**Background**
A toy brand that sells online wants a 3-in-1 buildable robot for children from eight. One box of parts makes a footballer, a shooter or a gripper. This job is the footballer with its ball. The handset and the extra parts for the other two builds are separate jobs. Parcels get dropped, and one broken part or puzzling step brings the whole kit back.

**Goals**
- Drive at 0.25 m/s or more and turn on the spot.
- Kick a ball of up to 10 g at least half a metre across a hard floor.
- Stay upright when starting, braking or reversing at full speed.
- Survive being blocked, or being forced round by hand.
- Hold any pose of head and arms set by hand.
- Light its eyes and make sounds.
- Play for an hour on one set of cells.
- Let its powered parts serve in the other two builds.
- Go together at home with a cross-head screwdriver, without soldering or liquid glue. Broken parts can be replaced.

**Constraints**
- At most 200 mm high, 135 mm wide and 110 mm long with the arms down.
- At most 400 g with cells and ball.
- 6 V from replaceable household cells; works with the kit's 2.4 GHz handset.
- Indoor use on hard floors.
- EN 71-1, ASTM F963 and IEC 62115, including their drop tests.
- 100,000 kits a year. Cost matters a great deal: this is a cheap to middle-priced toy.
- The maker is a toy firm with moulding, die casting, metal pressing, printing, painting and electronics assembly, and the usual suppliers of motors, springs, fasteners, foam, textiles and packaging.

**Design reasoning**

**What the drives must do**

1. **Loads.** I size for the full 400 g. Reaching 0.28 m/s in 0.5 s takes 0.56 m/s², or 0.4 × 0.56 = 0.22 N. Rolling drag at 5% of the weight adds 0.2 N. The driving need is small. The hard cases are a blocked motor, a child wrenching a wheel, and a tall figure that stops suddenly.

**Where three motors fit in a small figure**

2. **Wheel drives in the chest.** Two wheels with separate motors turn the robot on the spot. The obvious place for both is the base, beside the kick drive. But each gearbox is about 27 mm wide, so three need 80 mm where the base has 60 mm inside. The robot would grow to about 127 mm over the wheels, and the drives would be buried. Instead each half of the chest is a closed gearbox that the other builds can use. The price is a high centre of mass, which decision 6 deals with.

3. **One gear train, used three times.** A 130 motor lying across the robot needs 25 mm of can, 9 mm of shaft and 3 mm of tabs, 37 mm in all. A chest half has 26.7 mm inside. So the motor lies in the plane of the chest and a 10-tooth pinion turns a 32-tooth crown gear. Three 11:34 stages of module 0.5 follow, on two axes 11.25 mm apart. The ratio is 3.2 × (34/11)³ = 94.5.
   - Speed: 9,200 / 94.5 = 97 rpm, or 0.28 m/s on a 55 mm wheel.
   - Torque: 0.0007 N·m × 94.5 × 0.58 = 0.038 N·m rated, and 0.148 N·m stalled.
   - Push: 2 × 0.038 / 0.0275 = 2.8 N, against 0.42 N needed.

4. **Down to the wheels.** The chest outputs sit 51 mm above the axle. One pair of gears would have to be 51 mm across. Three 32-tooth gears of module 0.8 do the same at half the width, and the idler keeps both ends turning the same way. The wheels run on a fixed 4 mm steel axle. A 50 N push on one wheel, 12.5 mm outside the base's collar, gives 625 / 6.28 = 100 MPa, which cold-drawn C45 carries easily. Left open, the gears could catch a finger: one fits the 9 mm between base and wheel, and a stalled drive pushes 148 / 12.8 = 11.6 N at the teeth. So a guard screwed to the belt on each side covers the upper mesh. It is 1.1 mm thick, since only 1.9 mm is free between gears and arm. Its wedge and screw tube fill the nips there, and blocks on the base fill those behind the wheel, which leaves gaps under 3 mm.

5. **A clutch outside each wheel gearbox.** At 94.5:1 a wrenched wheel would strip the small gears. An acetal clutch with four spring arms slips at about 0.15 N·m, estimated at 0.11 to 0.17 with friction. Even the low end is nearly three times rated torque. Its noses rest unloaded in their notches, so the arms do not creep.

**Keeping a tall figure on two wheels**

6. **Two rollers and a ramp.** Four driven wheels would scrub in every turn. A roller 42 mm behind the axle makes the third point of support. The centre of mass is estimated 11.6 mm behind the axle and 79 mm up, so the tail lifts at 11.6 / 79 = 0.15 g. The controller ramps the motors over 0.5 s, which asks for only 0.06 g. A second roller, 13 mm ahead and 0.6 mm off the floor, catches a nod of about 3°.

**Kicking faster than the motor turns**

7. **Cam and spring.** A flap driven directly at 97 rpm would meet the ball, 20 mm below its hinge, at 10.2 rad/s × 20 mm = 0.2 m/s. That is slower than the robot drives. So a snail cam loads a spring and lets it go.
   - The spring (0.4 mm wire, 5 mm outside, 8 coils) has a rate of about 0.33 N/mm. Compressed 10 mm it gives 3.3 N.
   - It stores about 15 mJ over the 35.5° swing. Even if all of it reached a 10 g ball, that would be 1.7 m/s.
   - The cam needs about 12 N·mm, against 38 rated.
   - There is no position switch. The flap kicks once a turn while the key is held.

**Poses, power and leads**

8. **Friction joints.** A wave washer compressed by 0.8 mm at 12 N/mm presses each shoulder with 9.6 N. At a friction of 0.2 and a 4.1 mm radius that holds 7.9 N·mm. An 11 g arm with its mass 36 mm out needs 3.9. The shoulder pegs snap in, and a firm pull releases them for the other builds. An O-ring squeezed 0.25 mm brakes the head, which stops at 38.5° each way.

9. **Four AAA cells on the back.** Four AA cells side by side would need 58 mm, wider than the 49 mm box, and add nearly 50 g high up. The door hooks in at its foot and closes with one captive screw in a steel nut. A rib at each plus contact stops a reversed cell.

10. **One main board.** It sits in the back box with the radio, three motor bridges and a resettable fuse per motor. Each fuse holds 0.25 A and trips at 0.5 A; a stalled motor draws 0.6 A. Leads run outside to keyed plugs, through slots open at the seams, so they are laid in with their plugs on. A cable tie behind each wall takes the pull. Two LEDs and a 20 mm speaker share the head's four-wire lead.

**Making 100,000 a year**

- Shells, gear guards, wheels and flap: injection-moulded ABS, mostly 1.3 mm thick, drafted, with slides where holes, posts or pockets lie across the mould's opening. Screw bosses enter the opposite tubes by 1 mm in base, chest, arms, gear guards and the top of the back box, and so place the shells; in the head, spigots on the reflector do this.
- Visor and ball halves: tinted PC.
- Gears: acetal and nylon, alternating along the trains. Gate stubs are sunk 0.5 mm where another gear runs on the face.
- Clutches, cam, flap pins, shoulder pegs and rollers: acetal.
- Axle: cold-drawn steel, cut, drilled and tapped. Springs: coiled. Cell contacts: stamped brass. Tread pads: die-cut self-adhesive foam.
- Bought: motors, shafts and pins, screws, washers, O-ring, cable ties, LEDs, speaker, switch, connectors and cells.

**Building order and repair**

1. The factory presses pinions, crown gears and axle, solders the electrical parts, fits the cable ties to the leads and trims them, and fits the door screw's clip.
2. Set the greased kick gearbox on its saddles in the lower base and close the base.
3. Fit spring, flap and pins, then tail and belt.
4. Build each chest gearbox in its cover, greasing teeth and bearings as they go in, join the halves round the neck, and screw them to the belt.
5. Close the head round the neck; add crest and ears.
6. Fit side gears, clutches, idlers, gear guards, wheels and arms.
7. Fit the box front, board and cell bay; plug in, add cells and close the door. Press the ball together.

Screws open every gearbox and main shell, the head once its crest and ears are pulled off. Pressed trim and flap pins may need replacing once pulled.

**Check against the brief**

| Target | Verdict |
|---|---|
| 0.25 m/s, turns on the spot | 0.28 m/s by calculation with fresh cells, to be tested as they run down; turning met by two separate drives: even at a friction of 1 the rear roller's sideways skid takes 1.1 N × 42 mm = 46 N·mm, and the wheels give 2.8 N × 47 mm = 132 N·mm |
| Ball rolls 0.5 m | To be tested |
| Stays upright | To be tested; ramp asks 0.06 g, tail lifts at 0.15 g |
| Blocked or forced | To be tested; fuses on all motors, clutches on the wheels. At 0.17 N·m of slip the third gear's 11-tooth pinion carries 170 / 8.5 = 20 N; its tooth strength must be worked out before release |
| Holds poses | Arms met by calculation; head to be tested |
| Eyes and sound | LEDs and speaker fitted; to be tested |
| One hour of play | To be tested |
| Powered parts reused | Chest drives are closed units; fit in the other builds to be tested |
| Home assembly | To be tested with children, with the factory groups supplied ready. The cable ties' tails would need cutting at home, so the factory fits the ties to the leads and trims them before packing, which costs some handwork |
| Size | Met: 177 high, 119 wide, 97 mm long, against 200, 135 and 110 mm |
| Mass | Estimated 360 g with cells and ball, leads not counted; to be weighed |
| 6 V, 2.4 GHz | 6 V met with four AAA cells; link to the handset to be tested |
| Standards and drops | To be tested, finger pinching at the guarded gears included |
| Volume | Suited to moulding; tool capacity to be confirmed |
| Cost | Not costed; parts, moulds and assembly must be priced before tools are ordered |

Weak spots that remain:
- The robot can rock 3° onto its front roller, and 0.6 mm of clearance suits hard floors only.
- The outer gears run dry.
- The crown shafts' plain bearings wear quickly without grease. Whether grease put in at home lasts stays open until a running test; if not, the chest gearboxes must come ready greased.
- Programmed moves are only timed, since nothing measures position.
- An arm that is pressed inward rubs on its gear guard, 0.4 mm away.

design.py (build123d, millimetres) builds the pieces and their assembly, and ends with product, the parts list, where each made piece names the folder of its shop programs. Its other words: bodies: what moves as one, the first standing still; joins: how the copies of a body hold; joints: a tree, each at 0 in the pose drawn; loose: taken away before the rest moves; flexible: thin and springy; stops: copies that meet at the end of a range; couples: gears, screws, belts and cables; followers: pushed along until they touch; rolls: how it runs on the floor; springs: their two ends; cables: drawn only; order: each copy with the way it comes from, and how far; show: about six seconds of the product at work; along: threaded on before the wire is fixed; beside: lies by the product; yearly: how many are made in a year; spec: the ratings, loads, sizes and flows of such a product; turn: leaves its place by turning; drives: what moves each axis; tools: tool points with their payload. Part 1 of 4:

FILE: design.py
"""Robot Kit 3 in 1, built as the footballer, with its ball.

The robot faces -y, +x is its left, and the wheel axle lies over y = 0. Each chest half is the gearbox
of one wheel; the base holds the kick gearbox, the back box the cells and the main board.
The kit's 2.4 GHz handset, and the pieces of its two other forms, are left out.
"""

import functools
import math

from build123d import *


# ---------------------------------------------------------------- mouldings and fasteners
WALL = 1.3
RIB = 1.1  # at its tip
DRAFT = math.tan(math.radians(1))
RIB_DRAFT = math.tan(math.radians(0.7))
FIT_DRAFT = math.tan(math.radians(0.6))  # of holes, and of what fits them
PLAY, RUN = 0.2, 0.15  # of a running fit between mouldings; of a gear on its bearing
TIGHT, CRUSH = 0.04, 0.19  # of a snug fit; over the corners of a six-sided peg in its round hole
SCREW, PILOT, CLEARANCE, COUNTERBORE = 2.3, 1.85, 2.5, 4.8  # tapping screws
BOSS, TUBE = 4.4, 7.0  # round a pilot hole, and round a sunk head
NEST, NEST_D = 1, BOSS + 0.15  # a boss enters the tube of the other shell, and so places it
SHORT, USUAL, LONG = 6, 8, 10  # screw lengths
PEG = 3.0

# ---------------------------------------------------------------- pose
NECK_TURN = 20
RIGHT_ARM_SWING = 19
FLAP_TILT = 24.5  # cocked, top forward
WHEEL_TURN = {1: 149, -1: 108}  # of the first tread rib, from +y towards +z

# ---------------------------------------------------------------- wheels and outer gears
WHEEL_R, WHEEL_X, WHEEL_WIDTH = 27.5, 40.4, 13
TREAD, TREAD_PADS, TREAD_RIB, TREAD_JOG, JOG_WIDTH = 1.5, 6, 1.0, 10, 4.6
RIM_R = WHEEL_R - TREAD
HUB_R, HUB_RING_R, HUB_FLOOR, GROOVE_R, SPOKE_TURN = 13.2, 7.9, 5.8, 19.3, -34
WHEEL_HEX = 7.5  # across flats
AXLE = (0, WHEEL_R)
AXLE_D, AXLE_BORE, AXLE_PRESS, AXLE_THREAD, AXLE_TAPPED = 4, 4.1, 0.06, 2, 8  # steel, through the base, tapped M2
POST = 6  # on which the idler turns
OUTER_MODULE, OUTER_TEETH, OUTER_X, OUTER_FACE = 0.8, 32, 34.5, 5
OUTER_CENTRES = OUTER_MODULE * OUTER_TEETH + 0.1
OUTER_RIM_R = 10.4
IDLER_LEAN, SIDE_GEAR_LEAN = 3.3, 8.5
IDLER_HUB = (31.8, 37.2)
DRUM_R, DRUM_GAP, DRUM_END = 13.5, 0.5, OUTER_X - 0.3  # it clears the chest and the idler
SLEEVE, SLEEVE_END = 11, 34.9  # of the chest, on which the side gear turns
CLUTCH_HUB, CLUTCH_R, CLUTCH_ARM, CLUTCH_HIGH, CLUTCH_NOSE, CLUTCH_TIP = 7.8, 8.4, 1.4, 2.7, 70, 80  # nose and tip: degrees from their spoke
NOTCHES, NOTCH_R, NOTCH_DEPTH, NOTCH_FLANK, CLUTCH_LIFT = 18, 10.15, 0.75, 30, 0.6  # in the side gear's rim; the flank: degrees from the rim

# ---------------------------------------------------------------- the gear train of all three drives
MODULE, SHIFT = 0.5, 0.25
MOTOR_TEETH, CROWN_TEETH, PINION_TEETH, WHEEL_TEETH = 10, 32, 11, 34
RATIO = CROWN_TEETH / MOTOR_TEETH * (WHEEL_TEETH / PINION_TEETH) ** 3  # 94.5
CENTRES = MODULE * (PINION_TEETH + WHEEL_TEETH) / 2
PIN, PIN_LENGTH, PIN_BORE, KNURL_BORE = 2, 20, 2.1, 1.9
GEAR_FACE, OUTPUT_FACE, GEAR_STEP, END_PLAY = 2.4, 2.7, 3.0, 0.1
# levels along the pins
PIN_FLOOR = 5.4  # of the covers' blind holes, which take the longest ISO 2338 pin
PIN_AT, MOTOR_AT, HUBS_AT, SECOND_AT = 6, 9.6, 11.3, 14.6
THIRD_AT, OUTPUT_AT, STACK_END = SECOND_AT + GEAR_STEP, SECOND_AT + 2 * GEAR_STEP, SECOND_AT + 3 * GEAR_STEP
HEX_AT, HEX_END = 27.5, 35.5
JOURNAL, OUTPUT_HEX, HEX_FLOOR = 6, 5, 1.1
GATE_SUNK, GATE_NOTCH, GATE_WELL, GATE_WELL_R = 0.5, 1.4, 2.4, 5  # each gate's stub stays below the face that runs on the next piece
CROWN_R, CROWN_INNER_R, CROWN_TIP, CROWN_ROOT, CROWN_DISC = 8.9, 7.6, 2.2, 3.3, 1.3  # tip and root: from the motor's axis
MOTOR_FACE, MOTOR_PINION = 12.5, (6, 10.6)  # from the crown gear's pin
MOTOR_D, MOTOR_FLATS, MOTOR_BODY, MOTOR_CAP, MOTOR_TABS = 20.1, 15.1, 25, 5, 3  # 130 can
MOTOR_SHAFT, MOTOR_SHAFT_L, MOTOR_BOSS, MOTOR_BOSS_H, MOTOR_TAB_X = 2, 9, 6.1, 1.6, 6.6

# ---------------------------------------------------------------- chest
CHEST_BOTTOM, CHEST_TOP, CHEST_BACK, CHEST_SIDE, CHEST_BEVEL = 67.5, 124.7, 24, 29.3, 23.7
CHEST = [(-13, CHEST_BOTTOM), (19, CHEST_BOTTOM), (CHEST_BACK, 72.5), (CHEST_BACK, 121.5), (20.8, CHEST_TOP), (-14.2, CHEST_TOP, 2.5), (-18.4, 72.7)]
CHEST_BEVELS = [1.2, 2, 2, 2.4, 3.6, 3.3, 2.6]  # at the side face, edge by edge
STRIP, STRIP_WIDE = 4.3, 6.9  # the covers' edges make the centre strip
STRIP_STEPS = (80, 82.5, 115, 117.4)
CHEST_SOCKET, CHEST_SOCKET_D, SPARE_SOCKET, SPARE_SOCKET_D = (-5.4, 117), 5.2, (13.5, 116.5), 3.6
TIE_SEAT, CHEST_PEGS = 2.9, [(-11, 77), (16, 84)]  # a screw down the left socket and two pegs join the halves
CHEST_SCREWS, CHEST_TUBE_END = [(17.5, 94), (16.3, 74)], 13
CHEST_LEAD, LEAD_PITCH = (22.4, 123.1), 1.1  # in the bevel at the top of the back
CHEST_RECESS = (9.8, 19, 96.5, 102)
CROWN_BEARING, MOTOR_LEAN = 158, 26  # where the crown gear and the motor lie
KEEL_Y, KEEL_WIDTH, KEEL_BOTTOM, KEEL_HOLLOW_END, KEEL_END, KEEL_SCREW_Z = 5.5, 9, 59.3, 19.3, 26, 62.5
SHOULDER = (5.5, 116)
SHOULDER_PEG, PEG_FLATS, PEG_SOCKET, PEG_LEAF = 6.1, 5.1, 9.6, (1, 7)  # flats, socket and leaves
WASHER_HOLE, WASHER_D, WASHER_GAP = 6.4, 10, 0.7  # wave washer

# ---------------------------------------------------------------- belt, base, tail
BASE_FLOOR, SEAM, BASE_TOP, BELT_TOP = 21, 38.5, 57, 66.5
BELT_X = 27.5
BELT = [(-BELT_X, -8, 3), (-14, -16.3, 30), (14, -16.3, 30), (BELT_X, -8, 3), (BELT_X, CHEST_BACK, 3), (-BELT_X, CHEST_BACK, 3)]
BELT_SCREWS, BELT_POST_TOP = [(0, -7), (0, 18)], 61.5
GUARD, GUARD_X, GUARD_SCREW, GUARD_BOSS = (-10.5, 20.2, 60, 72, 4), (39.9, 41), (16, 64), 29.5  # over the mesh of side gear and idler; the belt's boss ends at the last
GUARD_WEDGE, GUARD_TONGUE = [(-9, 64.2), (-4.8, 66.1), (-4.6, 68), (-8, 71)], ((-8.2, -5.2), 23)  # in the front nip; between belt and chest
NIP_BLOCKS, NIP_X, NIP_TOP = [(-13, -9.8), (12.2, 16)], 39.4, 43.5  # of the base, before and behind the mesh of idler and wheel gear
BASE_X, BASE_NOSE, BASE_FRONT, BASE_BACK, SHELF_TOP = 31.3, -32.5, -24, 33, 47.5
BASE_SCREWS = [(x, y) for y in (-9, 24.3) for x in (-26.6, 26.6)]
DECK_X, DECK_Y, DECK_STEP = 28.3, (-15.5, 26), 0.8  # under the belt
BRACKET_X, BRACKET_Y, BRACKET_TOP = 33.9, (-7.6, -3.7), 58.5  # ahead of each idler's post
PILASTER_Y, PILASTER_TOP, SIDE_GROOVE = -13.2, 54, (-16, -13.6)
FORK_X = (29.3, 38.5)
FORK = [(-17, SEAM), (-18, 43.7), (-30.5, 49), (-44.8, 43.4, 5.5), (-44.8, 33, 5), (-35.8, 32.9), (-24, 25.7), (-18, 25.7)]
HUMP_X, HUMP_R = (-10.6, 23), 10.8
HOOD_X, HOOD_FRONT, HOOD_TOP, SLOT = (1, 11), -30.6, 60, 3.2
KICK_AXIS, KICK_SHIFT = (-22.3, 42.5), -23  # the train lies this far along x
KICK_COVER_AT, KICK_CASE_AT = 0.6, 27.3  # the outer faces of the kick gearbox's two plates, along the pins
KICK_SCREWS, SADDLES, SADDLE_TOP = [(-16.7, 32), (-3, 52.1), (19.5, 29.4)], (-12.5, 10.8), 30.3
KICK_VENT, BASE_LEAD_Y = (8, 13), 29.5
CAM_THICK, CAM_SWEEP, CAM_DROP = 2.4, 300, 6
TAIL_HALF = [(7, -19.5, 2), (7, -8, 1), (15, -8, 2), (15, 14, 4), (7, 33, 4), (7, 49, 2)]
TAIL = TAIL_HALF + [(-x, y, r) for x, y, r in reversed(TAIL_HALF)]
TAIL_SCREWS, TAIL_PEGS, TAIL_WINDOW = [(x, SADDLES[1]) for x in (-9, 9)], [(0, -7), (0, 27)], (-5.5, 5.5, -4, 24, 2)
ROLLER_R, ROLLER_WIDTH, ROLLER_PIN_L = 6, 10, 14
ROLLERS = [(42, ROLLER_R), (-13, ROLLER_R + 0.6)]  # the front one rides clear of the floor until the robot nods

# ---------------------------------------------------------------- flap
PIVOT, PIVOT_CAP = (-35.5, SEAM), 7
FLAP_PIN, FLAP_EYE, FLAP_EYE_X = 4, 5.4, (24.4, 28.9)
FLAP_DEPTH, FLAP_FLARE, FLAP_SWING = 5.5, 1.2, 35.5
FLAP = [(-22, -31.3), (22, -31.3), (28.9, -22.6), (28.9, 7.4), (21.3, 15.8), (-21.3, 15.8), (-28.9, 7.4), (-28.9, -22.6)]
FINGER_R, FINGER_ANGLE, FINGER_THICK, FINGER_NOSE = 11.3, 47, 1.8, 0.6  # its back and its round tip, about the pivot; the tip's radius
FINGER_WEB = [(2.5, 3.5), (WALL - FLAP_DEPTH, -17)]  # the finger runs out down the flap's back
SPRING_X, SPRING_ARM, SPRING_D, SPRING_WIRE, SPRING_FITTED, SPRING_FREE, SPRING_COILS = 12, 11, 5, 0.4, 11, 21, 8

# ---------------------------------------------------------------- head
HEAD_AT = (0, 4, 148.5)
HEAD_X, HEAD_Z, FACE_DEPTH, SKULL_DEPTH, HEAD_FULLNESS, HEAD_CROWN = 29, 21.3, 22.8, 21, 3, 3.3
VISOR_X, VISOR_Z, VISOR_FULLNESS, VISOR_RIM = 24.7, 11.6, 2.9, (0.9, 0.35)  # the sunk rim's width and depth
HEAD_SCREWS = [(x, z) for x in (-11, 11) for z in (-14.8, 14.8)]
FACE_PEGS = [(0, z) for z in (-14.6, 14.6)]  # of the reflector
VISOR_FLANGE, PLATE = 10, 1.2  # depth ahead of the seam
EYE_X, EYE_R = 14.5, 8.2
EYE_BOARD, EYE_BOARD_AT, EYE_SCREW_X, BOARD = (40, 14), 3.9, 5, 1.2
HEAD_LEAD, HEAD_LEAD_WAY = (-22.4, 9.6, -9.5), (-0.8, 0.6, 0)  # behind the right ear
NECK_X, NECK_Y, NECK_STEM, SPIGOT, NECK_LUG = 14, 9, 2.5, 9, (1.5, 10)
NECK_EYE_TOP, NECK_FLANGE, NECK_CORD, NECK_SQUEEZE, NECK_GLAND = -17.7, 14, 1.5, 0.25, 1.8  # the O-ring that brakes the head
PEG_DEPTH = 3.3  # of ears and crest in the head
EAR_Z, EAR_PEG_Y, EAR_SEAM, EAR_FACE, EAR_DISC = -4, 4, 30.3, 33.6, 13.6
EAR = [(-7.6, -14.3, 2), (7.6, -14.3, 2), (9, 7, 8.2), (-9, 7, 8.2)]
FIN = [(7, -7.5), (18.5, -2.5, 1), (23.6, 15.5, 0.6), (21.2, 16, 0.6), (1, 5.5), (7, 2)]
CREST = [(-11.7, -18.3, 1.5), (11.7, -18.3, 1.5), (12.3, -10, 3), (15.5, -4, 3), (15.5, 9, 3), (11, 14.5, 2), (-11, 14.5, 2), (-15.5, 9, 3), (-15.5, -4, 3), (-12.3, -10, 3)]
CREST_THICK, CREST_TOP, CREST_PEG_Y, BLOCK_PEGS = 2.2, 24.6, 9, [(0, -5), (0, 0), (0, 5)]
CREST_GATE = (0, CREST_PEG_Y - 0.5)  # a well in the top block takes its stub
BLOCK, BLOCK_X = [(-8.6, CREST_TOP), (10, CREST_TOP), (10, 25.6), (0, 28.2, 8), (-8.2, 28.2, 0.6)], 3.9
SPEAKER_D, SPEAKER_AT = 20, 17.5

# ---------------------------------------------------------------- arms, about the shoulder and their own seam
ARM_X, ARM_INSIDE = 49, 7.6  # the inner half's depth, which passes the gear guard
FOREARM, FOREARM_DIP = (-5.5, -35.5), 15
FIST = [(16, -8.5), (25, -8.5, 3), (30, -4.5, 3), (30, 6, 1.5), (26, 8.5, 2), (16, 8.5)]
ARM_EYE = (-17, -10)

# ---------------------------------------------------------------- back box
BOX_X, BOX_BOTTOM, BOX_TOP, BOX_CORNER, TRAY_BOTTOM = 24.5, 47, 124.5, 5, 58.5
BOX_FRONT, BOX_SEAM, SHELF, BOX_BACK = CHEST_BACK, 36.1, 45.8, 50.1
BOX_BEVELS, BOX_BEVEL_DEPTH, BOX_PANEL = [1.6, 2.4, 4, 4, 4, 2.4], 4.3, (39, 62, 112)  # edge by edge; the sunk side panel's front, bottom and top
CHEST_PADS = [(x, z) for x in (-19, 19) for z in (79, 109)]
BOX_SCREWS = [(-17, 117.3), (17, 117.3), (-18, 53), (18, 53)]
DOOR_SCREW, HOOK_X, HOOK_WIDTH, HOOK_THICK = (0, 118), 8, 7, 1.4
DOOR_THREAD, DOOR_SCREW_L, DOOR_HEAD, DOOR_CLEARANCE = 2.5, 6, (5, 2.1), 2.7  # M2.5, with a head to ISO 7045
CLIP_GROOVE, CLIP_D, CLIP_THICK, NUT_FLATS, NUT_THICK, NUT_AT = 1.9, 4.5, 0.5, 5, 2, 43.6  # DIN 6799 1.9; ISO 4032 M2.5
CELL_D, CELL_L, CELL_PITCH, CELL_Y = 10.3, 44.3, 10.8, 42.9  # AAA, IEC R03
CELL_SPRING_D, CELL_SPRING_WIRE, CELL_SPRING_FITTED, CELL_SPRING_FREE, CELL_SPRING_COILS = 3.8, 0.35, 4, 7.5, 5
STRIP_THICK, CONTACT_FOOT, CONTACT_SCREW, CONTACT_DEPTH = 0.3, (6.4, 6), 3.4, 5.2
CELL_GUARD, SPRING_ENDS = 0.5, (1, -1, 1, -1)  # a rib stands so far proud of each plus contact; each cell's spring is at the top (1) or the bottom (-1)
LINK_WIDTH, TERMINAL_WIDTH, TERMINAL_LEAD_X = 19.2, 8.4, 12.6
BAY_BOTTOM = 58
BAY_TOP = BAY_BOTTOM + CELL_L + CELL_SPRING_FITTED + 2 * (STRIP_THICK + 0.3)
VOLTS, BATTERY_LEAD_X, BATTERY_LEAD_Z, WIRE_HOLE = 6, 10, 111, 1
MAIN_BOARD, MAIN_BOARD_AT = (44.4, 48), (0, 28.9, 89.5)
BOARD_SCREWS = [(0, 70), (0, 109)]
SOCKETS = {"left": (1, 72, 2), "right": (-1, 72, 2), "kick": (-1, 84, 2), "head": (-1, 101, 4)}  # side, height, ways: JST PH
SOCKET_PITCH, SOCKET_DEPTH, SOCKET_HIGH, SOCKET_PINS, SOCKET_HOLE = 2, 7.6, 4.8, 6.25, 0.75  # pins: behind the mouth, which is flush with the box's side
PLUG_L, PLUG_PROUD = 6.85, 2
SWITCH_Z, SWITCH, SWITCH_TRAVEL = 95, (8.6, 4.5, 4.4), 2
SWITCH_PINS, SWITCH_LEGS = (-2, 0, 2), (-4.1, 4.1)

# ---------------------------------------------------------------- ball
BALL_R, BALL_WALL, BALL_AT, BALL_SEAM, BALL_PEG = 18.3, 1.1, (-23, -112.5), (0.7, 0.22), 4

# ---------------------------------------------------------------- planes to sketch on
SIDE = Plane.YZ  # u = y, v = z, level = x
PLAN = Plane.XY  # u = x, v = y, level = z
FRONT = Plane.XZ  # u = x, v = z, level = -y
BACK = Plane((0, 0, 0), (-1, 0, 0), (0, 1, 0))  # u = -x, v = z, level = y
KICK = SIDE.offset(KICK_SHIFT)  # levels along the kick gearbox's pins


def step(point, length, angle):
    return point[0] + length * math.cos(math.radians(angle)), point[1] + length * math.sin(math.radians(angle))


def bearing(a, b):
    return math.degrees(math.atan2(b[1] - a[1], b[0] - a[0]))


def on_flap(u, v, tilt=FLAP_TILT):
    """y and z of a point of the flap, u behind its pivot and v above it."""
    return step(step(PIVOT, u, tilt), v, tilt + 90)


IDLER = step(AXLE, OUTER_CENTRES, 90 - IDLER_LEAN)
OUTPUT = step(IDLER, OUTER_CENTRES, 90 - SIDE_GEAR_LEAN)
CROWN = step(OUTPUT, CENTRES, CROWN_BEARING)
KICK_CROWN = step(KICK_AXIS, CENTRES, 0)
CAM_X = HEX_AT + END_PLAY + KICK_SHIFT + CAM_THICK / 2
FINGER_TIP = step((0, 0), FINGER_R - FINGER_NOSE, FINGER_ANGLE)  # the centre of its round
CAM_HIGH = math.dist(KICK_AXIS, on_flap(*FINGER_TIP)) - FINGER_NOSE
CAM_LOW = math.dist(KICK_AXIS, on_flap(*FINGER_TIP, FLAP_TILT - FLAP_SWING)) - FINGER_NOSE - 0.2
SPRING_PAD = (WALL - FLAP_DEPTH + 1.5, -SPRING_ARM)
SPRING_FROM = on_flap(*SPRING_PAD)
AXLE_END = WHEEL_X + HUB_FLOOR + PLAY
IDLER_POST_END = IDLER_HUB[1] + PLAY


# ================================================================ sketches and features


def rect(u0, u1, v0, v1, r=0):
    return [(u0, v0, r), (u1, v0, r), (u1, v1, r), (u0, v1, r)]


def octagon(half, v0, v1, corner):
    return [(corner - half, v0), (half - corner, v0), (half, v0 + corner), (half, v1 - corner), (half - corner, v1), (corner - half, v1), (-half, v1 - corner), (-half, v0 + corner)]


def hexagon(across):
    return [step((0, 0), across / math.sqrt(3), 60 * k) for k in range(6)]


def outline(corners, inset=0.0):
    """A closed line through corners (u, v) or (u, v, radius), moved inward by inset: one size, or one for each edge."""
    points = [Vector(*c[:2]) for c in corners]
    insets = inset if isinstance(inset, list) else [inset] * len(points)
    ways = [(b - a).normalized() for a, b in zip(points, points[1:] + points[:1])]
    hand = math.copysign(1, sum(a.cross(b).Z for a, b in zip(points, points[1:] + points[:1])))
    ends = []
    for k, corner in enumerate(corners):
        before, after = ways[k - 1], ways[k]
        bend = before.cross(after).Z * hand
        point = points[k] + (after * insets[k - 1] - before * insets[k]) / bend
        if len(corner) < 3 or not corner[2]:
            ends.append([point])
            continue
        radius = max(corner[2] - math.copysign(1, bend) * min(insets[k - 1], insets[k]), 0.3)
        half = math.radians(before.get_angle(after)) / 2
        run = radius * math.tan(half)
        ends.append([point - before * run, point + (after - before).normalized() * radius * (1 / math.cos(half) - 1), point + after * run])
    edges = []
    for here, there in zip(ends, ends[1:] + ends[:1]):
        edges += [Edge.make_three_point_arc(*here)] if len(here) == 3 else []
        edges.append(Edge.make_line(here[-1], there[0]))
    return Wire(edges)


def oval(half_u, half_v, fullness, at=(0, 0)):
    """A closed curve between an ellipse (fullness 2) and a rectangle."""
    points = []
    for k in range(32):
        c, s = math.cos(k * math.pi / 16), math.sin(k * math.pi / 16)
        r = (abs(c) ** fullness + abs(s) ** fullness) ** (-1 / fullness)
        points.append(Vector(at[0] + half_u * r * c, at[1] + half_v * r * s))
    return Wire([Edge.make_spline(points, periodic=True, parameters=list(range(33)))])


def block(plane, corners, *levels):
    """A ruled loft of one outline through (level, inset) pairs."""
    return Solid.make_loft([plane.offset(w) * outline(corners, inset) for w, inset in levels], ruled=True)


def slab(plane, corners, w0, w1, inset=0.0):
    return Solid.extrude(Face(plane.offset(w0) * outline(corners, inset)), plane.z_dir * (w1 - w0))


def drafted(plane, corners, wide, narrow, inset=0.0, draft=DRAFT):
    """An extrusion that has its outline at the level wide, and draft towards the level narrow."""
    return block(plane, corners, (wide, inset), (narrow, inset + draft * abs(narrow - wide)))


def ring(plane, at, profile):
    """A revolve of (radius, level) points about the plane's normal through at."""
    face = Face(Wire.make_polygon([plane.from_local_coords((at[0] + r, at[1], w)) for r, w in profile]))
    return Solid.revolve(face, 360, Axis(plane.from_local_coords(at), plane.z_dir))


def turned(plane, at, *levels):
    """A round solid through (level, diameter) pairs."""
    return ring(plane, at, [(0, levels[0][0]), *((d / 2, w) for w, d in levels), (0, levels[-1][0])])


def rod(plane, at, w0, w1, d):
    return turned(plane, at, (w0, d), (w1, d))


def post(plane, at, root, tip, d):
    """A boss or a cored hole, d across at its tip, with draft."""
    return turned(plane, at, (root, d + 2 * RIB_DRAFT * abs(tip - root)), (tip, d))


def rib(plane, a, b, root, tip, thick=RIB):
    way = bearing(a, b)
    corners = [step(a, thick / 2, way - 90), step(b, thick / 2, way - 90), step(b, thick / 2, way + 90), step(a, thick / 2, way + 90)]
    return block(plane, corners, (root, -RIB_DRAFT * abs(tip - root)), (tip, 0))


def sunk(plane, at, face, seat, through):
    """The hole for a screw whose head is sunk from face to seat."""
    return turned(plane, at, (face, COUNTERBORE + 2 * RIB_DRAFT * abs(seat - face)), (seat, COUNTERBORE), (seat, CLEARANCE), (through, CLEARANCE))


def bore(plane, at, mouth, floor, d, draft=0.0):
    """A hole for a pin or peg, d across behind its lead-in."""
    lead = math.copysign(0.3, floor - mouth)
    return turned(plane, at, (mouth - lead / 30, d + 0.6), (mouth + lead, d), (floor, d - 2 * draft * abs(floor - mouth - lead)))


def pilot(plane, at, mouth, floor):
    """A cored hole for a tapping screw."""
    return bore(plane, at, mouth, floor, PILOT + 0.05, FIT_DRAFT)


def nest(plane, at, mouth, floor):
    """The recess in a tube's end that takes the other shell's boss."""
    return bore(plane, at, mouth, floor, NEST_D)


def peg(plane, at, root, tip, d):
    lead = math.copysign(0.3, tip - root)
    return turned(plane, at, (root, d), (tip - lead, d), (tip, d - 0.6))


def crush_peg(plane, at, root, tip, hole):
    """A six-sided peg whose corners are crushed in its round hole."""
    corners = [step(at, (hole + CRUSH) / 2, 60 * k) for k in range(6)]
    return block(plane, corners, (root, 0), (tip - math.copysign(0.4, tip - root), 0), (tip, 0.3))


def pod_rows(half_u, half_v, depth, crown, grow=0.0, top=0.25, past=0.0):
    """Rows (level, half width, half height, share of the full size) of a body that closes over depth, with draft,
    to a flat of top x its size. crown: how square its profile is; past: how far it runs on behind its plane."""
    rows, last = [], math.atan2((1 - top**crown) ** (1 / crown), top)
    for k in range(11):
        c, s = math.cos(last * k / 10), math.sin(last * k / 10)
        r = (c**crown + s**crown) ** (-1 / crown)
        w = (depth + grow + past) * r * s - past
        rows.append((w, *((half + grow - DRAFT * w) * r * c for half in (half_u, half_v)), r * c))
    return rows


def pod(plane, at, half_u, half_v, depth, fullness, crown, grow=0.0, top=0.25, drift=0.0, past=0.0):
    """A rounded half shell's body, lofted through ovals; drift: how far its top lies along v."""
    return Solid.make_loft([plane.offset(w) * oval(u, v, fullness, (at[0], at[1] + drift * (1 - share))) for w, u, v, share in pod_rows(half_u, half_v, depth, crown, grow, top, past)])


def fused(*solids):
    return solids[0].fuse(*solids[1:]).solid()


def other_hand(part):
    with BuildPart() as piece:
        mirror(part, Plane.YZ)
    return piece.part


def both_sides(*solids):
    return [*solids, *(solid.mirror(Plane.YZ) for solid in solids)]


def teeth(module, count, shift=0.0, addendum=1.0, level=0.0):
    """The face of a 20 degree involute gear, with a tooth on +x and backlash for moulding."""
    pitch, pressure = module * count / 2, math.radians(20)
    base, root, tip = pitch * math.cos(pressure), pitch - module * (1.25 - shift), pitch + module * (addendum + shift)
    involute = lambda a: math.tan(a) - a
    half = lambda r: math.degrees((math.pi / 2 + 2 * shift * math.tan(pressure) - 0.08) / count + involute(pressure) - involute(math.acos(min(base / r, 1))))
    start = max(base, root)
    flank, edges = (start, start + 0.4 * (tip - start), tip), []
    for k in range(count):
        at = lambda r, side, turn=0: Vector(*step((0, 0), r, 360 * (k + turn) / count + side * half(r)), level)
        edges += [Edge.make_three_point_arc(*(at(r, side) for r in flank)) for side in (-1, 1)]
        edges += [Edge.make_line(at(tip, -1), at(tip, 1)), Edge.make_line(at(root, 1), at(root, -1, 1))]
        edges += [Edge.make_line(at(root, side), at(start, side)) for side in (-1, 1) if start > root]
    return Face(Wire(edges))


def spur_wheel(level):
    return teeth(MODULE, WHEEL_TEETH, -SHIFT, level=level)


def spur_pinion(level, count=PINION_TEETH):
    return teeth(MODULE, count, SHIFT, 0.9, level)


O = (0, 0)
UP = (0, 0, 1)

# ================================================================ gear train: all. Their levels are those along the pins


def make_motor_pinion():
    length = MOTOR_PINION[1] - MOTOR_PINION[0]
    with BuildPart() as pinion:
        extrude(spur_pinion(0, MOTOR_TEETH), length, UP)
        add(bore(PLAN, O, 0, length, KNURL_BORE), mode=Mode.SUBTRACT)
    return pinion.part


def crown_section(radius):
    """A crown tooth's section at that radius: the rack that the motor pinion meshes with there."""
    rolling = radius * MOTOR_TEETH / CROWN_TEETH
    pressure = math.acos(MODULE * MOTOR_TEETH / 2 * math.cos(math.radians(20)) / rolling)
    pinion = 2 * rolling * ((math.pi / 2 + 2 * SHIFT * math.tan(math.radians(20))) / MOTOR_TEETH + math.tan(math.radians(20)) - math.radians(20) - math.tan(pressure) + pressure)
    half = lambda depth: (2 * math.pi * rolling / MOTOR_TEETH - pinion - 0.12) / 2 + (depth - rolling) * math.tan(pressure)
    return Wire.make_polygon([(radius, side * half(depth), MOTOR_AT + depth) for side, depth in ((-1, CROWN_ROOT), (-1, CROWN_TIP), (1, CROWN_TIP), (1, CROWN_ROOT))])


def gate_notch(end):
    """Across the end of a pinion, from its bore outward along +x."""
    return slab(PLAN, rect(0, GATE_WELL_R, -GATE_NOTCH / 2, GATE_NOTCH / 2), end - GATE_SUNK, end + 1)


def gate_well(back, at=(GATE_WELL_R, 0)):
    """In a flat underside."""
    return turned(PLAN, at, (back, GATE_WELL), (back + GATE_SUNK, GATE_WELL - GATE_SUNK))


def make_crown_gear():
    """Pressed on its shaft, which runs in case and cover; the shaft's end in the case holds the teeth to their depth."""
    root = MOTOR_AT + CROWN_ROOT
    with BuildPart() as gear:
        add(turned(PLAN, O, (HUBS_AT, 4.2), (root, 4.2), (root, 2 * CROWN_R + 0.2), (root + CROWN_DISC, 2 * CROWN_R + 0.2)))
        with PolarLocations(0, CROWN_TEETH):
            add(Solid.make_loft([crown_section(CROWN_INNER_R), crown_section(CROWN_R)], ruled=True))
        extrude(spur_pinion(root + CROWN_DISC), THIRD_AT - END_PLAY - root - CROWN_DISC, UP)
        add([bore(PLAN, O, HUBS_AT, THIRD_AT, KNURL_BORE), gate_notch(THIRD_AT - END_PLAY)], mode=Mode.SUBTRACT)
    return gear.part


def compound_gear(level, hub, gate):
    with BuildPart() as gear:
        extrude(spur_wheel(level), GEAR_FACE, UP)
        extrude(spur_pinion(level + GEAR_FACE), 2 * GEAR_STEP - END_PLAY - GEAR_FACE, UP)
        if hub < level:
            add(post(PLAN, O, level, hub, 4.1))
        add([bore(PLAN, O, hub, level + 2 * GEAR_STEP, PIN_BORE), gate], mode=Mode.SUBTRACT)
    return gear.part


def make_second_gear():
    return compound_gear(SECOND_AT, HUBS_AT, gate_notch(OUTPUT_AT - END_PLAY))


def make_third_gear():
    return compound_gear(THIRD_AT, THIRD_AT, gate_well(THIRD_AT))


def hex_draft(level):
    return FIT_DRAFT * (level - HEX_AT)


def make_output_gear():
    collar = STACK_END - END_PLAY
    with BuildPart() as gear:
        extrude(spur_wheel(OUTPUT_AT), OUTPUT_FACE, UP)
        add(turned(PLAN, O, (OUTPUT_AT + 1, 8), (collar, 8), (collar, JOURNAL), (HEX_AT, JOURNAL - 2 * FIT_DRAFT * (HEX_AT - collar))))
        add(block(PLAN, hexagon(OUTPUT_HEX), (HEX_AT, 0), (HEX_END - 0.4, hex_draft(HEX_END - 0.4)), (HEX_END, 0.35)))
        add([bore(PLAN, O, OUTPUT_AT, PIN_AT + PIN_LENGTH + END_PLAY, PIN_BORE), pilot(PLAN, O, HEX_END, HEX_AT), gate_well(OUTPUT_AT)], mode=Mode.SUBTRACT)
    return gear.part


def hex_socket(mouth):
    return [block(PLAN, hexagon(OUTPUT_HEX + 0.1), (mouth - 0.01, -0.3), (mouth + 0.3, hex_draft(mouth + 0.3)), (HEX_END, hex_draft(HEX_END))), rod(PLAN, O, mouth, HEX_END + 3, CLEARANCE)]


def make_cam():
    """A snail that lifts the flap's finger and lets it drop; its step lies on +x."""
    level, dwell = HEX_AT + END_PLAY, 14
    rise = [step(O, CAM_LOW + (CAM_HIGH - CAM_LOW) * k / 15, -dwell - CAM_SWEEP * (1 - k / 15)) for k in range(16)]
    foot = step(O, CAM_LOW, -8)
    with BuildPart() as cam:
        with BuildSketch(PLAN.offset(level)):
            with BuildLine():
                Spline(rise)
                ThreePointArc(rise[-1], step(O, CAM_HIGH, -dwell / 2), (CAM_HIGH, 0))
                Line((CAM_HIGH, 0), foot)
                ThreePointArc(foot, step(O, CAM_LOW, 20), rise[0])
            make_face()
        extrude(amount=CAM_THICK)
        add(post(PLAN, O, level + 1, HEX_END + HEX_FLOOR, 7.5))
        add(hex_socket(level), mode=Mode.SUBTRACT)
    return cam.part


def motor_ribs(plane, crown, way, root, tip):
    """Three ribs across a motor: before its face, round its can and behind its cap."""
    across = lambda m, half: (step(step(crown, m, way), half, way + 90), step(step(crown, m, way), half, way - 90))
    return [rib(plane, *across(m, half), root, tip) for m, half in ((MOTOR_FACE - 0.7, 6), (MOTOR_FACE + 13, 11.5), (MOTOR_FACE + MOTOR_BODY + 0.7, 4.5))]


def motor_room(place):
    """What a 130 motor needs of its cradle."""
    can = rod(PLAN, O, 0, -MOTOR_BODY, MOTOR_D + 0.1) & slab(PLAN, rect(-12, 12, -MOTOR_FLATS / 2 - 0.05, MOTOR_FLATS / 2 + 0.05), 1, -30)
    return [place * can, place * rod(PLAN, O, 2, -MOTOR_BODY - 2, MOTOR_BOSS + 0.1)]


def pin_bosses(plane, root, *places):
    return [post(plane, at, root, HUBS_AT - END_PLAY, BOSS) for at in places]


def cover_holes(plane, output, crown, face):
    """The fixed pin is snug in the cover; the crown gear's shaft runs in it. Both bosses are cored from the outer face."""
    return [hole for at, d in ((output, PIN + TIGHT), (crown, PIN_BORE)) for hole in (bore(plane, at, HUBS_AT - END_PLAY, PIN_FLOOR, d), post(plane, at, face, PIN_FLOOR - WALL, PIN))]


def case_holes(plane, output, crown, face):
    """The bearings of the output gear's journal and of the crown gear's shaft."""
    return [bore(plane, output, STACK_END, face, JOURNAL + RUN, FIT_DRAFT), bore(plane, crown, STACK_END, PIN_AT + PIN_LENGTH + END_PLAY, PIN_BORE)]


def motor_place(x, crown, way, flats):
    """A motor that points at a crown gear's pin from the direction way, with its flats facing along flats."""
    shaft = Vector(0, *step(O, -1, way))
    return Location(Plane((x, *step(crown, MOTOR_FACE, way)), Vector(flats).cross(shaft), shaft))


def chest_motor(side):
    return motor_place(side * MOTOR_AT, CROWN, 90 - MOTOR_LEAN, (side, 0, 0))


KICK_MOTOR = motor_place(MOTOR_AT + KICK_SHIFT, KICK_CROWN, 0, (1, 0, 0))


def kick_plate(outer, inner):
    """Its arch straddles the base's two saddles and the axle; its top edge lies under the deck; two windows air the motor."""
    (front, back), top = (SADDLES[0] - 0.7, SADDLES[1] + 0.7), BASE_TOP - WALL - 0.05
    corners = [(-27.3, 45.6, 2), (-27.3, 39, 3), (-20, 28.3, 3), (front, 28.3, 0.8), (front, SADDLE_TOP), (back, SADDLE_TOP), (back, 25.8, 2), (23.5, 25.8, 3),
               (28, 37.5, 1), (28, 47.5, 1), (15.5, top, 2), (-7, top, 2), (-19, 45.6, 2)]
    vents = [rect(KICK_CROWN[0] + MOTOR_FACE + m, KICK_CROWN[0] + MOTOR_FACE + m + KICK_VENT[0], KICK_CROWN[1] - KICK_VENT[1] / 2, KICK_CROWN[1] + KICK_VENT[1] / 2, 2) for m in (1.5, 15)]
    return drafted(KICK, corners, outer, inner).cut(*(drafted(KICK, vent, inner, outer) for vent in vents))


def make_kick_cover():
    inner = KICK_COVER_AT + WALL
    with BuildPart() as cover:
        add([kick_plate(KICK_COVER_AT, inner), *pin_bosses(KICK, inner - 0.5, KICK_AXIS, KICK_CROWN), *motor_ribs(KICK, KICK_CROWN, 0, inner - 0.5, MOTOR_AT - 0.05),
             *(post(KICK, at, inner - 0.5, inner + NEST, TUBE - 0.2) for at in KICK_SCREWS)])
        add([*motor_room(KICK_MOTOR), *cover_holes(KICK, KICK_AXIS, KICK_CROWN, KICK_COVER_AT), *(nest(KICK, at, inner + NEST, inner) for at in KICK_SCREWS), *(rod(KICK, at, 0, inner + 1, CLEARANCE) for at in KICK_SCREWS)], mode=Mode.SUBTRACT)
    return cover.part


def make_kick_case():
    inner, foot = KICK_CASE_AT - WALL, KICK_COVER_AT + WALL
    with BuildPart() as case:
        add([kick_plate(KICK_CASE_AT, inner), post(KICK, KICK_AXIS, KICK_CASE_AT, STACK_END, JOURNAL + 2.8), post(KICK, KICK_CROWN, inner + 0.5, STACK_END, BOSS),
             *motor_ribs(KICK, KICK_CROWN, 0, inner + 0.5, MOTOR_AT + 0.05), *(post(KICK, at, inner + 0.5, foot, BOSS) for at in KICK_SCREWS)])
        add([*motor_room(KICK_MOTOR), *case_holes(KICK, KICK_AXIS, KICK_CROWN, KICK_CASE_AT + 1), *(pilot(KICK, at, foot, foot + USUAL - 0.5) for at in KICK_SCREWS),
             *(post(KICK, at, KICK_CASE_AT, foot + USUAL + 1, CLEARANCE - 0.2) for at in KICK_SCREWS)], mode=Mode.SUBTRACT)
    return case.part


# ================================================================ outer gears and wheels, with levels along x


def outer_teeth():
    return teeth(OUTER_MODULE, OUTER_TEETH, level=OUTER_X)


def notch(angle, *radii):
    """The outline of a vee between two radii, with its apex on the side gear's rim."""
    flank = lambda r, side: step(step(O, r, angle), side * (NOTCH_R - r) / math.tan(math.radians(NOTCH_FLANK)), angle + 90)
    return [flank(r, -1) for r in radii] + [flank(r, 1) for r in reversed(radii)]


def side_gear_bore():
    hub, web = CHEST_SIDE + END_PLAY, SLEEVE_END + END_PLAY
    return bore(PLAN, O, hub, web + 0.01, SLEEVE + RUN + 2 * FIT_DRAFT * (SLEEVE_END - hub - 0.3), FIT_DRAFT)


def make_side_gear():
    """It turns on the chest's sleeve; the clutch drives it by the notches in its rim."""
    hub, drum, web = CHEST_SIDE + END_PLAY, CHEST_SIDE + DRUM_GAP, SLEEVE_END + END_PLAY
    face, lands = OUTER_X + OUTER_FACE, web + END_PLAY + CLUTCH_HIGH
    with BuildPart() as gear:
        extrude(teeth(OUTER_MODULE, OUTER_TEETH, level=DRUM_END), face - DRUM_END, UP)
        add(post(PLAN, O, DRUM_END, drum, 2 * DRUM_R - 0.2))
        add([post(PLAN, O, face, lands, 2 * OUTER_RIM_R), rod(PLAN, O, face, web, 2 * (NOTCH_R - NOTCH_DEPTH)),
             turned(PLAN, O, (drum, 2 * DRUM_R - 2.8), (DRUM_END - WALL, 2 * DRUM_R - 2.9), (web - WALL, 2 * DRUM_R - 4.5))], mode=Mode.SUBTRACT)
        with PolarLocations(0, NOTCHES, 180 / NOTCHES):
            add(slab(PLAN, notch(0, NOTCH_R - NOTCH_DEPTH - 0.15, NOTCH_R - 0.05), web, lands), mode=Mode.SUBTRACT)
        add(post(PLAN, O, web - 1, hub, SLEEVE + 2.8))
        add(side_gear_bore(), mode=Mode.SUBTRACT)
    return gear.part


def clutch_nose(angle):
    """A vee with the notches' flanks, on a foot in its arm."""
    lands, foot = NOTCH_R - NOTCH_DEPTH, CLUTCH_TIP - CLUTCH_NOSE + 2
    return [step(O, CLUTCH_R, angle - foot), *notch(angle, lands - 0.3, lands + CLUTCH_LIFT), step(O, CLUTCH_R, angle + foot)]


def make_clutch():
    """Four spring arms on the output gear's hexagon. Their noses lie unloaded in the side gear's notches, so that they don't creep,
    and ride out of them at about 0.15 N m: a wheel that is wrenched by hand can't strip the train.
    The flanks are shallow, so that the two arms that are pushed along their length don't lock. Noses and notches stay dry."""
    web = SLEEVE_END + 2 * END_PLAY
    with BuildPart() as clutch:
        with BuildSketch(PLAN.offset(web)):
            with PolarLocations(0, 2):
                with BuildLine(mode=Mode.PRIVATE) as arms:
                    CenterArc(O, CLUTCH_R, -CLUTCH_TIP, 2 * CLUTCH_TIP)
                SlotArc(arms.wire(), CLUTCH_ARM)
        extrude(amount=CLUTCH_HIGH)
        add([slab(PLAN, clutch_nose(spoke + way * CLUTCH_NOSE), web, web + CLUTCH_HIGH) for spoke in (0, 180) for way in (1, -1)])
        add([slab(PLAN, rect(-CLUTCH_R, CLUTCH_R, -1.3, 1.3), web, HEX_END + HEX_FLOOR), rod(PLAN, O, web, HEX_END + HEX_FLOOR, SLEEVE + 2), post(PLAN, O, web, CHEST_SIDE + 0.3, CLUTCH_HUB)])
        add(hex_socket(CHEST_SIDE + 0.3), mode=Mode.SUBTRACT)
    return clutch.part


def make_gear_cap():
    seat, face = HEX_END + HEX_FLOOR, OUTER_X + OUTER_FACE
    with BuildPart() as cap:
        add(ring(PLAN, O, [(CLEARANCE / 2, seat), (3.9, seat), (4, face - PLATE), (OUTER_RIM_R - PLAY, face - PLATE), (OUTER_RIM_R - PLAY, face - 0.3), (OUTER_RIM_R - 0.5, face), (2.8, face), (2.7, seat + HEX_FLOOR), (CLEARANCE / 2, seat + HEX_FLOOR)]))
    return cap.part


def make_idler():
    inner, outer = IDLER_HUB
    with BuildPart() as gear:
        extrude(outer_teeth(), OUTER_FACE, UP)
        add([rod(PLAN, O, OUTER_X, outer - PLATE, 2 * OUTER_RIM_R), rod(PLAN, O, outer, OUTER_X + OUTER_FACE, 2 * OUTER_RIM_R)], mode=Mode.SUBTRACT)
        add(post(PLAN, O, outer - 0.5, inner, POST + 2.8))
        with PolarLocations(0, 6):
            add(slab(PLAN, rect(4, OUTER_RIM_R + 0.3, -0.5, 0.5), OUTER_X + 0.3, outer - 0.5))
        add(turned(PLAN, O, (inner, POST + 0.8), (inner + 0.3, POST + RUN + 0.12), (outer, POST + RUN)), mode=Mode.SUBTRACT)
    return gear.part


def make_wheel_gear():
    """The wheel seats on its collar, so that the hexagon's end, which has the gate, stands free."""
    face, end = OUTER_X + OUTER_FACE, WHEEL_X + HUB_FLOOR - PLATE - GATE_SUNK
    with BuildPart() as gear:
        extrude(outer_teeth(), OUTER_FACE, UP)
        add(post(PLAN, O, OUTER_X, face - WALL, 2 * OUTER_RIM_R), mode=Mode.SUBTRACT)
        add([post(PLAN, O, face - 1, OUTER_X, WHEEL_HEX), post(PLAN, O, face - 1, WHEEL_X, WHEEL_HEX + 3)])
        add(block(PLAN, hexagon(WHEEL_HEX + TIGHT), (face, FIT_DRAFT * (face - WHEEL_X)), (end - 0.4, FIT_DRAFT * (end - 0.4 - WHEEL_X)), (end, 0.35)))
        add(bore(PLAN, O, OUTER_X, end, AXLE_BORE + 2 * FIT_DRAFT * (end - OUTER_X - 0.3), FIT_DRAFT), mode=Mode.SUBTRACT)
    return gear.part


def make_axle():
    with BuildPart() as axle:
        add(turned(PLAN, O, (-AXLE_END, AXLE_D - 0.6), (0.3 - AXLE_END, AXLE_D), (AXLE_END - 0.3, AXLE_D), (AXLE_END, AXLE_D - 0.6)))
        add([rod(PLAN, O, way * AXLE_END, way * (AXLE_END - AXLE_TAPPED), AXLE_THREAD) for way in (1, -1)], mode=Mode.SUBTRACT)
    return axle.part


def tread_rib():
    """A zigzag rib, thickest at the parting line."""
    mid, stations = WHEEL_WIDTH / 2, []
    for level, angle in ((0, -TREAD_JOG), (mid - JOG_WIDTH / 2, -TREAD_JOG), (mid, -TREAD_JOG / 2), (mid + JOG_WIDTH / 2, 0), (WHEEL_WIDTH - 0.6, 0)):
        ease = RIB_DRAFT * abs(level - mid)
        corners = [step(step(O, r, angle), side * (TREAD_RIB / 2 + 0.1 - ease), angle + 90) for r, side in ((RIM_R - 0.9, -1), (WHEEL_R - 0.15 - ease, -1), (WHEEL_R - 0.15 - ease, 1), (RIM_R - 0.9, 1))]
        stations.append(Wire.make_polygon([(*c, level) for c in corners]))
    return Solid.make_loft(stations, ruled=True)


def make_wheel():
    mid, face, ease = WHEEL_WIDTH / 2, WHEEL_WIDTH, RIB_DRAFT * WHEEL_WIDTH / 2
    floor = HUB_FLOOR - PLATE
    with BuildPart() as wheel:
        add(ring(PLAN, O, [(RIM_R - ease, 0), (RIM_R, mid), (RIM_R - ease, face - 0.5), (RIM_R - 0.6, face), (HUB_R + 0.4, face), (HUB_R, face - 0.4), (HUB_R - 0.15, HUB_FLOOR), (0, HUB_FLOOR), (0, floor),
                           (HUB_R + 1.2, floor), (HUB_R + 1.4, face - WALL), (RIM_R - 1.6, face - WALL), (RIM_R - 1.4, 0)]))
        add([ring(PLAN, O, [(HUB_RING_R - 1.1, HUB_FLOOR - 0.5), (HUB_RING_R + 0.1, HUB_FLOOR - 0.5), (HUB_RING_R, face - 0.4), (HUB_RING_R - 1, face - 0.4)]), post(PLAN, O, floor + 0.5, 0, WHEEL_HEX + 4)])
        with PolarLocations(0, TREAD_PADS):
            add(tread_rib())
        with PolarLocations(0, TREAD_PADS, 25):
            add(rib(PLAN, (HUB_R + 0.8, 0), (RIM_R - 1, 0), face - 1, floor + 1))
        with PolarLocations(0, 3, SPOKE_TURN):
            add(rib(PLAN, (HUB_RING_R - 0.5, 0), (HUB_R + 0.5, 0), HUB_FLOOR - 0.5, face - 0.6, 1))
            add(slab(PLAN, [(15, -0.5), (20.6, -0.5), (20.6, -2), (21.6, -2), (21.6, 2), (20.6, 2), (20.6, 0.5), (15, 0.5)], face - 0.5, face + 1), mode=Mode.SUBTRACT)
        add(ring(PLAN, O, [(GROOVE_R - 0.35, face + 0.05), (GROOVE_R, face - 0.35), (GROOVE_R + 0.35, face + 0.05)]), mode=Mode.SUBTRACT)
        add([block(PLAN, hexagon(WHEEL_HEX), (-0.01, -0.3), (0.3, FIT_DRAFT * 0.3), (floor, FIT_DRAFT * floor)), rod(PLAN, O, 1, HUB_FLOOR + 1, AXLE_D + PLAY)], mode=Mode.SUBTRACT)
    return wheel.part


PAD_GAP = math.degrees((TREAD_RIB / 2 + 0.2) / RIM_R)
PAD_EDGE = [(-TREAD_JOG, 0.1), (-TREAD_JOG, (WHEEL_WIDTH - JOG_WIDTH) / 2), (0, (WHEEL_WIDTH + JOG_WIDTH) / 2), (0, WHEEL_WIDTH - 0.6)]  # (degrees, level)


def make_tread_pad():
    """Self-adhesive foam that lies on the rim between two ribs."""
    span, sections = 360 / TREAD_PADS - 2 * PAD_GAP, []
    for angle, level in [*PAD_EDGE[:2], (-TREAD_JOG / 2, WHEEL_WIDTH / 2), *PAD_EDGE[2:]]:
        at = lambda r, share: Vector(*step(O, r, angle + PAD_GAP + span * share), level)
        arcs = [Edge.make_three_point_arc(at(r, 0), at(r, 0.5), at(r, 1)) for r in (RIM_R, WHEEL_R)]
        sections.append(Wire(arcs + [Edge.make_line(at(RIM_R, share), at(WHEEL_R, share)) for share in (0, 1)]))
    with BuildPart() as pad:
        add(Solid.make_loft(sections, ruled=True))
    return pad.part


# ================================================================ chest, neck and belt, in the robot's frame


def chest_body(inset=0.0, start=STRIP):
    lean = lambda x: inset + DRAFT * (x - STRIP)
    bevel = CHEST_BEVEL - 0.8 * inset
    return block(SIDE, CHEST, (start, lean(start)), (bevel, lean(bevel)), (CHEST_SIDE - inset, [b + inset * 0.9 for b in CHEST_BEVELS]))


def strip_tabs(grow=0.0):
    """Where the centre strip widens, at the top and the bottom of the chest's front."""
    z0, z1, z2, z3 = STRIP_STEPS
    low = [(STRIP - 1, 66), (STRIP_WIDE, 66), (STRIP_WIDE, z0), (STRIP, z1), (STRIP - 1, z1)]
    high = [(STRIP - 1, z2), (STRIP, z2), (STRIP_WIDE, z3), (STRIP_WIDE, 126), (STRIP - 1, 126)]
    return [slab(FRONT, low, 13.2 - grow, 20, -grow), slab(FRONT, high, 3 - grow, 20, -grow)]


def shoulder_socket():
    """A round hole with two flats, right through its boss."""
    end, half = CHEST_SIDE - PEG_SOCKET - 0.01, PEG_FLATS / 2 + TIGHT / 2
    flats = block(SIDE, rect(SHOULDER[0] - 5, SHOULDER[0] + 5, SHOULDER[1] - half, SHOULDER[1] + half), (CHEST_SIDE + 0.1, 0), (end, FIT_DRAFT * PEG_SOCKET))
    return (bore(SIDE, SHOULDER, CHEST_SIDE, end, SHOULDER_PEG, FIT_DRAFT) & flats).solid()

def chest_lead_slot():
    """Open to the seam, so that the motor's lead is laid in with its plug on."""
    corners = [step(step(CHEST_LEAD, out, 45), aside, 135) for out, aside in ((-2, -0.7), (1, -0.7), (1, 0.7), (-2, 0.7))]
    return drafted(SIDE, corners, STRIP - 1, MOTOR_AT + LEAD_PITCH + 0.2, draft=FIT_DRAFT)


def chest_socket(floor):
    return turned(SIDE, CHEST_SOCKET, (CHEST_SIDE + 0.01, CHEST_SOCKET_D), (floor, CHEST_SOCKET_D - 2 * FIT_DRAFT * (CHEST_SIDE - floor)))


def tie_hole():
    return chest_socket(TIE_SEAT) + rod(SIDE, CHEST_SOCKET, 0, TIE_SEAT, CLEARANCE)


@functools.cache
def chest_case():
    """The left case, without the hole for the screw that ties the halves."""
    floor = CHEST_SIDE - WALL + 0.5
    keel = rect(KEEL_Y - KEEL_WIDTH / 2, KEEL_Y + KEEL_WIDTH / 2, KEEL_BOTTOM, CHEST_BOTTOM + 1, 1)
    with BuildPart() as case:
        add([chest_body(), drafted(SIDE, keel, STRIP, KEEL_END), *(drafted(SIDE, rect(y, y + 2.6, BELT_TOP, CHEST_BOTTOM + 1), STRIP, 13) for y in (-12, 15))])
        add([chest_body(WALL, STRIP - 1), drafted(SIDE, rect(KEEL_Y - 3, KEEL_Y + 3, KEEL_BOTTOM + WALL, CHEST_BOTTOM), STRIP - 1, KEEL_HOLLOW_END)], mode=Mode.SUBTRACT)
        # bosses, bearings and the motor's cradle
        inside = [post(SIDE, at, floor, CHEST_TUBE_END - NEST, BOSS) for at in CHEST_SCREWS]
        inside += [post(SIDE, SPARE_SOCKET, floor, CHEST_SIDE - 3.5, TUBE + 1), post(SIDE, SHOULDER, floor, CHEST_SIDE - PEG_SOCKET, SHOULDER_PEG + 2.6)]
        inside += [rib(SIDE, SHOULDER, end, floor, CHEST_SIDE - PEG_SOCKET + 1) for end in ((SHOULDER[0], CHEST_TOP), CHEST_SOCKET, step(SHOULDER, 8.6, 270 - MOTOR_LEAN))]
        inside += [post(SIDE, CROWN, floor, STACK_END, BOSS), post(SIDE, OUTPUT, floor, STACK_END, JOURNAL + 2.8)]
        inside += [block(SIDE, rect(CHEST_BACK - 4.8, CHEST_BACK - 1, z - 2.3, z + 2.3), (16.6, 0), (floor, -0.15)) for x, z in CHEST_PADS if x > 0]
        inside += motor_ribs(SIDE, CROWN, 90 - MOTOR_LEAN, floor, MOTOR_AT + 0.05)
        add(fused(*inside, slab(SIDE, CHEST, floor - 0.2, floor, 1)) & chest_body(0.6))
        add(turned(SIDE, OUTPUT, (CHEST_SIDE, SLEEVE + 2 * FIT_DRAFT * (SLEEVE_END - CHEST_SIDE)), (SLEEVE_END - 0.3, SLEEVE), (SLEEVE_END, SLEEVE - 0.6)))
        add([*motor_room(chest_motor(1)), *case_holes(SIDE, OUTPUT, CROWN, CHEST_SIDE + 1), post(SIDE, OUTPUT, SLEEVE_END + 0.01, CHEST_SIDE, CLUTCH_HUB + 0.5),
             *(pilot(SIDE, at, CHEST_TUBE_END - NEST, floor - 1) for at in CHEST_SCREWS),
             pilot(SIDE, (KEEL_Y, KEEL_SCREW_Z), KEEL_END, KEEL_END - 8), *(rod(BACK, (-x, z), CHEST_BACK - 6, CHEST_BACK + 1, PILOT) for x, z in CHEST_PADS if x > 0)], mode=Mode.SUBTRACT)
        # sockets, recess, the scoop in the front bevel and the centre strip's notches
        scoop = [(-24, 82), (-12.3, 92.5), (-10.8, 111), (-21, 122)]
        add([rod(SIDE, SPARE_SOCKET, CHEST_SIDE + 1, CHEST_SIDE - 2.2, SPARE_SOCKET_D), shoulder_socket(), chest_lead_slot(),
             block(SIDE, rect(*CHEST_RECESS), (CHEST_SIDE - 0.5, 0.4), (CHEST_SIDE + 0.1, 0)),
             block(SIDE, scoop, (CHEST_BEVEL - 1, [2, 5.2, 2, 0]), (CHEST_SIDE + 0.1, 0)), *strip_tabs(0.05)], mode=Mode.SUBTRACT)
        add([post(SIDE, CHEST_SOCKET, floor, WALL, TUBE - 0.2), post(SIDE, CHEST_SOCKET, WALL, 0, BOSS)])  # the tie screw's tube
    return case.part


def make_chest_case_left():
    with BuildPart() as case:
        add(chest_case())
        add(tie_hole(), mode=Mode.SUBTRACT)
    return case.part


def make_chest_case_right():
    tip = LONG - TIE_SEAT + 1
    with BuildPart() as case:
        add(chest_case())
        add([chest_socket(tip + WALL), pilot(SIDE, CHEST_SOCKET, 0, tip)], mode=Mode.SUBTRACT)
    return other_hand(case.part)


NECK_FOOT = (CHEST_TOP - WALL - 1.6, CHEST_TOP - WALL - 0.1)


def cover_room():
    return block(SIDE, CHEST, (WALL, WALL + 0.05), (STRIP_WIDE + 1, WALL - 0.06))


def neck_notch():
    y0, y1 = HEAD_AT[1] - NECK_Y - 0.05, HEAD_AT[1] + NECK_Y + 0.05
    return [slab(SIDE, rect(y0, y1, NECK_FOOT[0] - 0.1, CHEST_TOP + 1), -1, NECK_STEM + 0.05)]


def cover_screw_holes():
    floor = CHEST_TUBE_END - NEST
    return [sunk(SIDE, at, -0.1, floor - WALL, floor) for at in CHEST_SCREWS]


@functools.cache
def chest_cover():
    """The left cover, without its pegs."""
    floor = WALL - 0.5
    with BuildPart() as cover:
        add(block(SIDE, CHEST, (0, 0.5), (0.45, 0.07), (STRIP, 0)))
        add([block(SIDE, CHEST, (STRIP, 0), (STRIP_WIDE + 1, DRAFT * (STRIP_WIDE + 1 - STRIP))) & tab for tab in strip_tabs()])
        add(cover_room(), mode=Mode.SUBTRACT)
        # tubes, pin bosses and the motor's cradle
        add([*(post(SIDE, at, floor, CHEST_TUBE_END, TUBE) for at in CHEST_SCREWS), *pin_bosses(SIDE, floor, CROWN, OUTPUT), *motor_ribs(SIDE, CROWN, 90 - MOTOR_LEAN, floor, MOTOR_AT - 0.05)])
        add([*motor_room(chest_motor(1)), *neck_notch(), *cover_holes(SIDE, OUTPUT, CROWN, 0), *cover_screw_holes(),
             *(nest(SIDE, at, CHEST_TUBE_END, CHEST_TUBE_END - NEST) for at in CHEST_SCREWS), nest(SIDE, CHEST_SOCKET, WALL, -1)], mode=Mode.SUBTRACT)
    return cover.part


def make_chest_cover_left():
    with BuildPart() as cover:
        add([chest_cover(), *(peg(SIDE, at, 0.5, -PEG_DEPTH, PEG + TIGHT) for at in CHEST_PEGS)])
    return cover.part


def cover_peg_holes():
    return [bore(SIDE, at, 0, PEG_DEPTH + 0.3, PEG) for at in CHEST_PEGS]


def make_chest_cover_right():
    with BuildPart() as cover:
        add([chest_cover(), *(post(SIDE, at, WALL - 0.5, PEG_DEPTH + 0.3, PEG + 2.6) for at in CHEST_PEGS)])
        add(cover_peg_holes(), mode=Mode.SUBTRACT)
    return other_hand(cover.part)


def neck_core():
    return post(PLAN, O, HEAD_AT[2] + 5, HEAD_AT[2] - HEAD_Z - 0.3, 4)
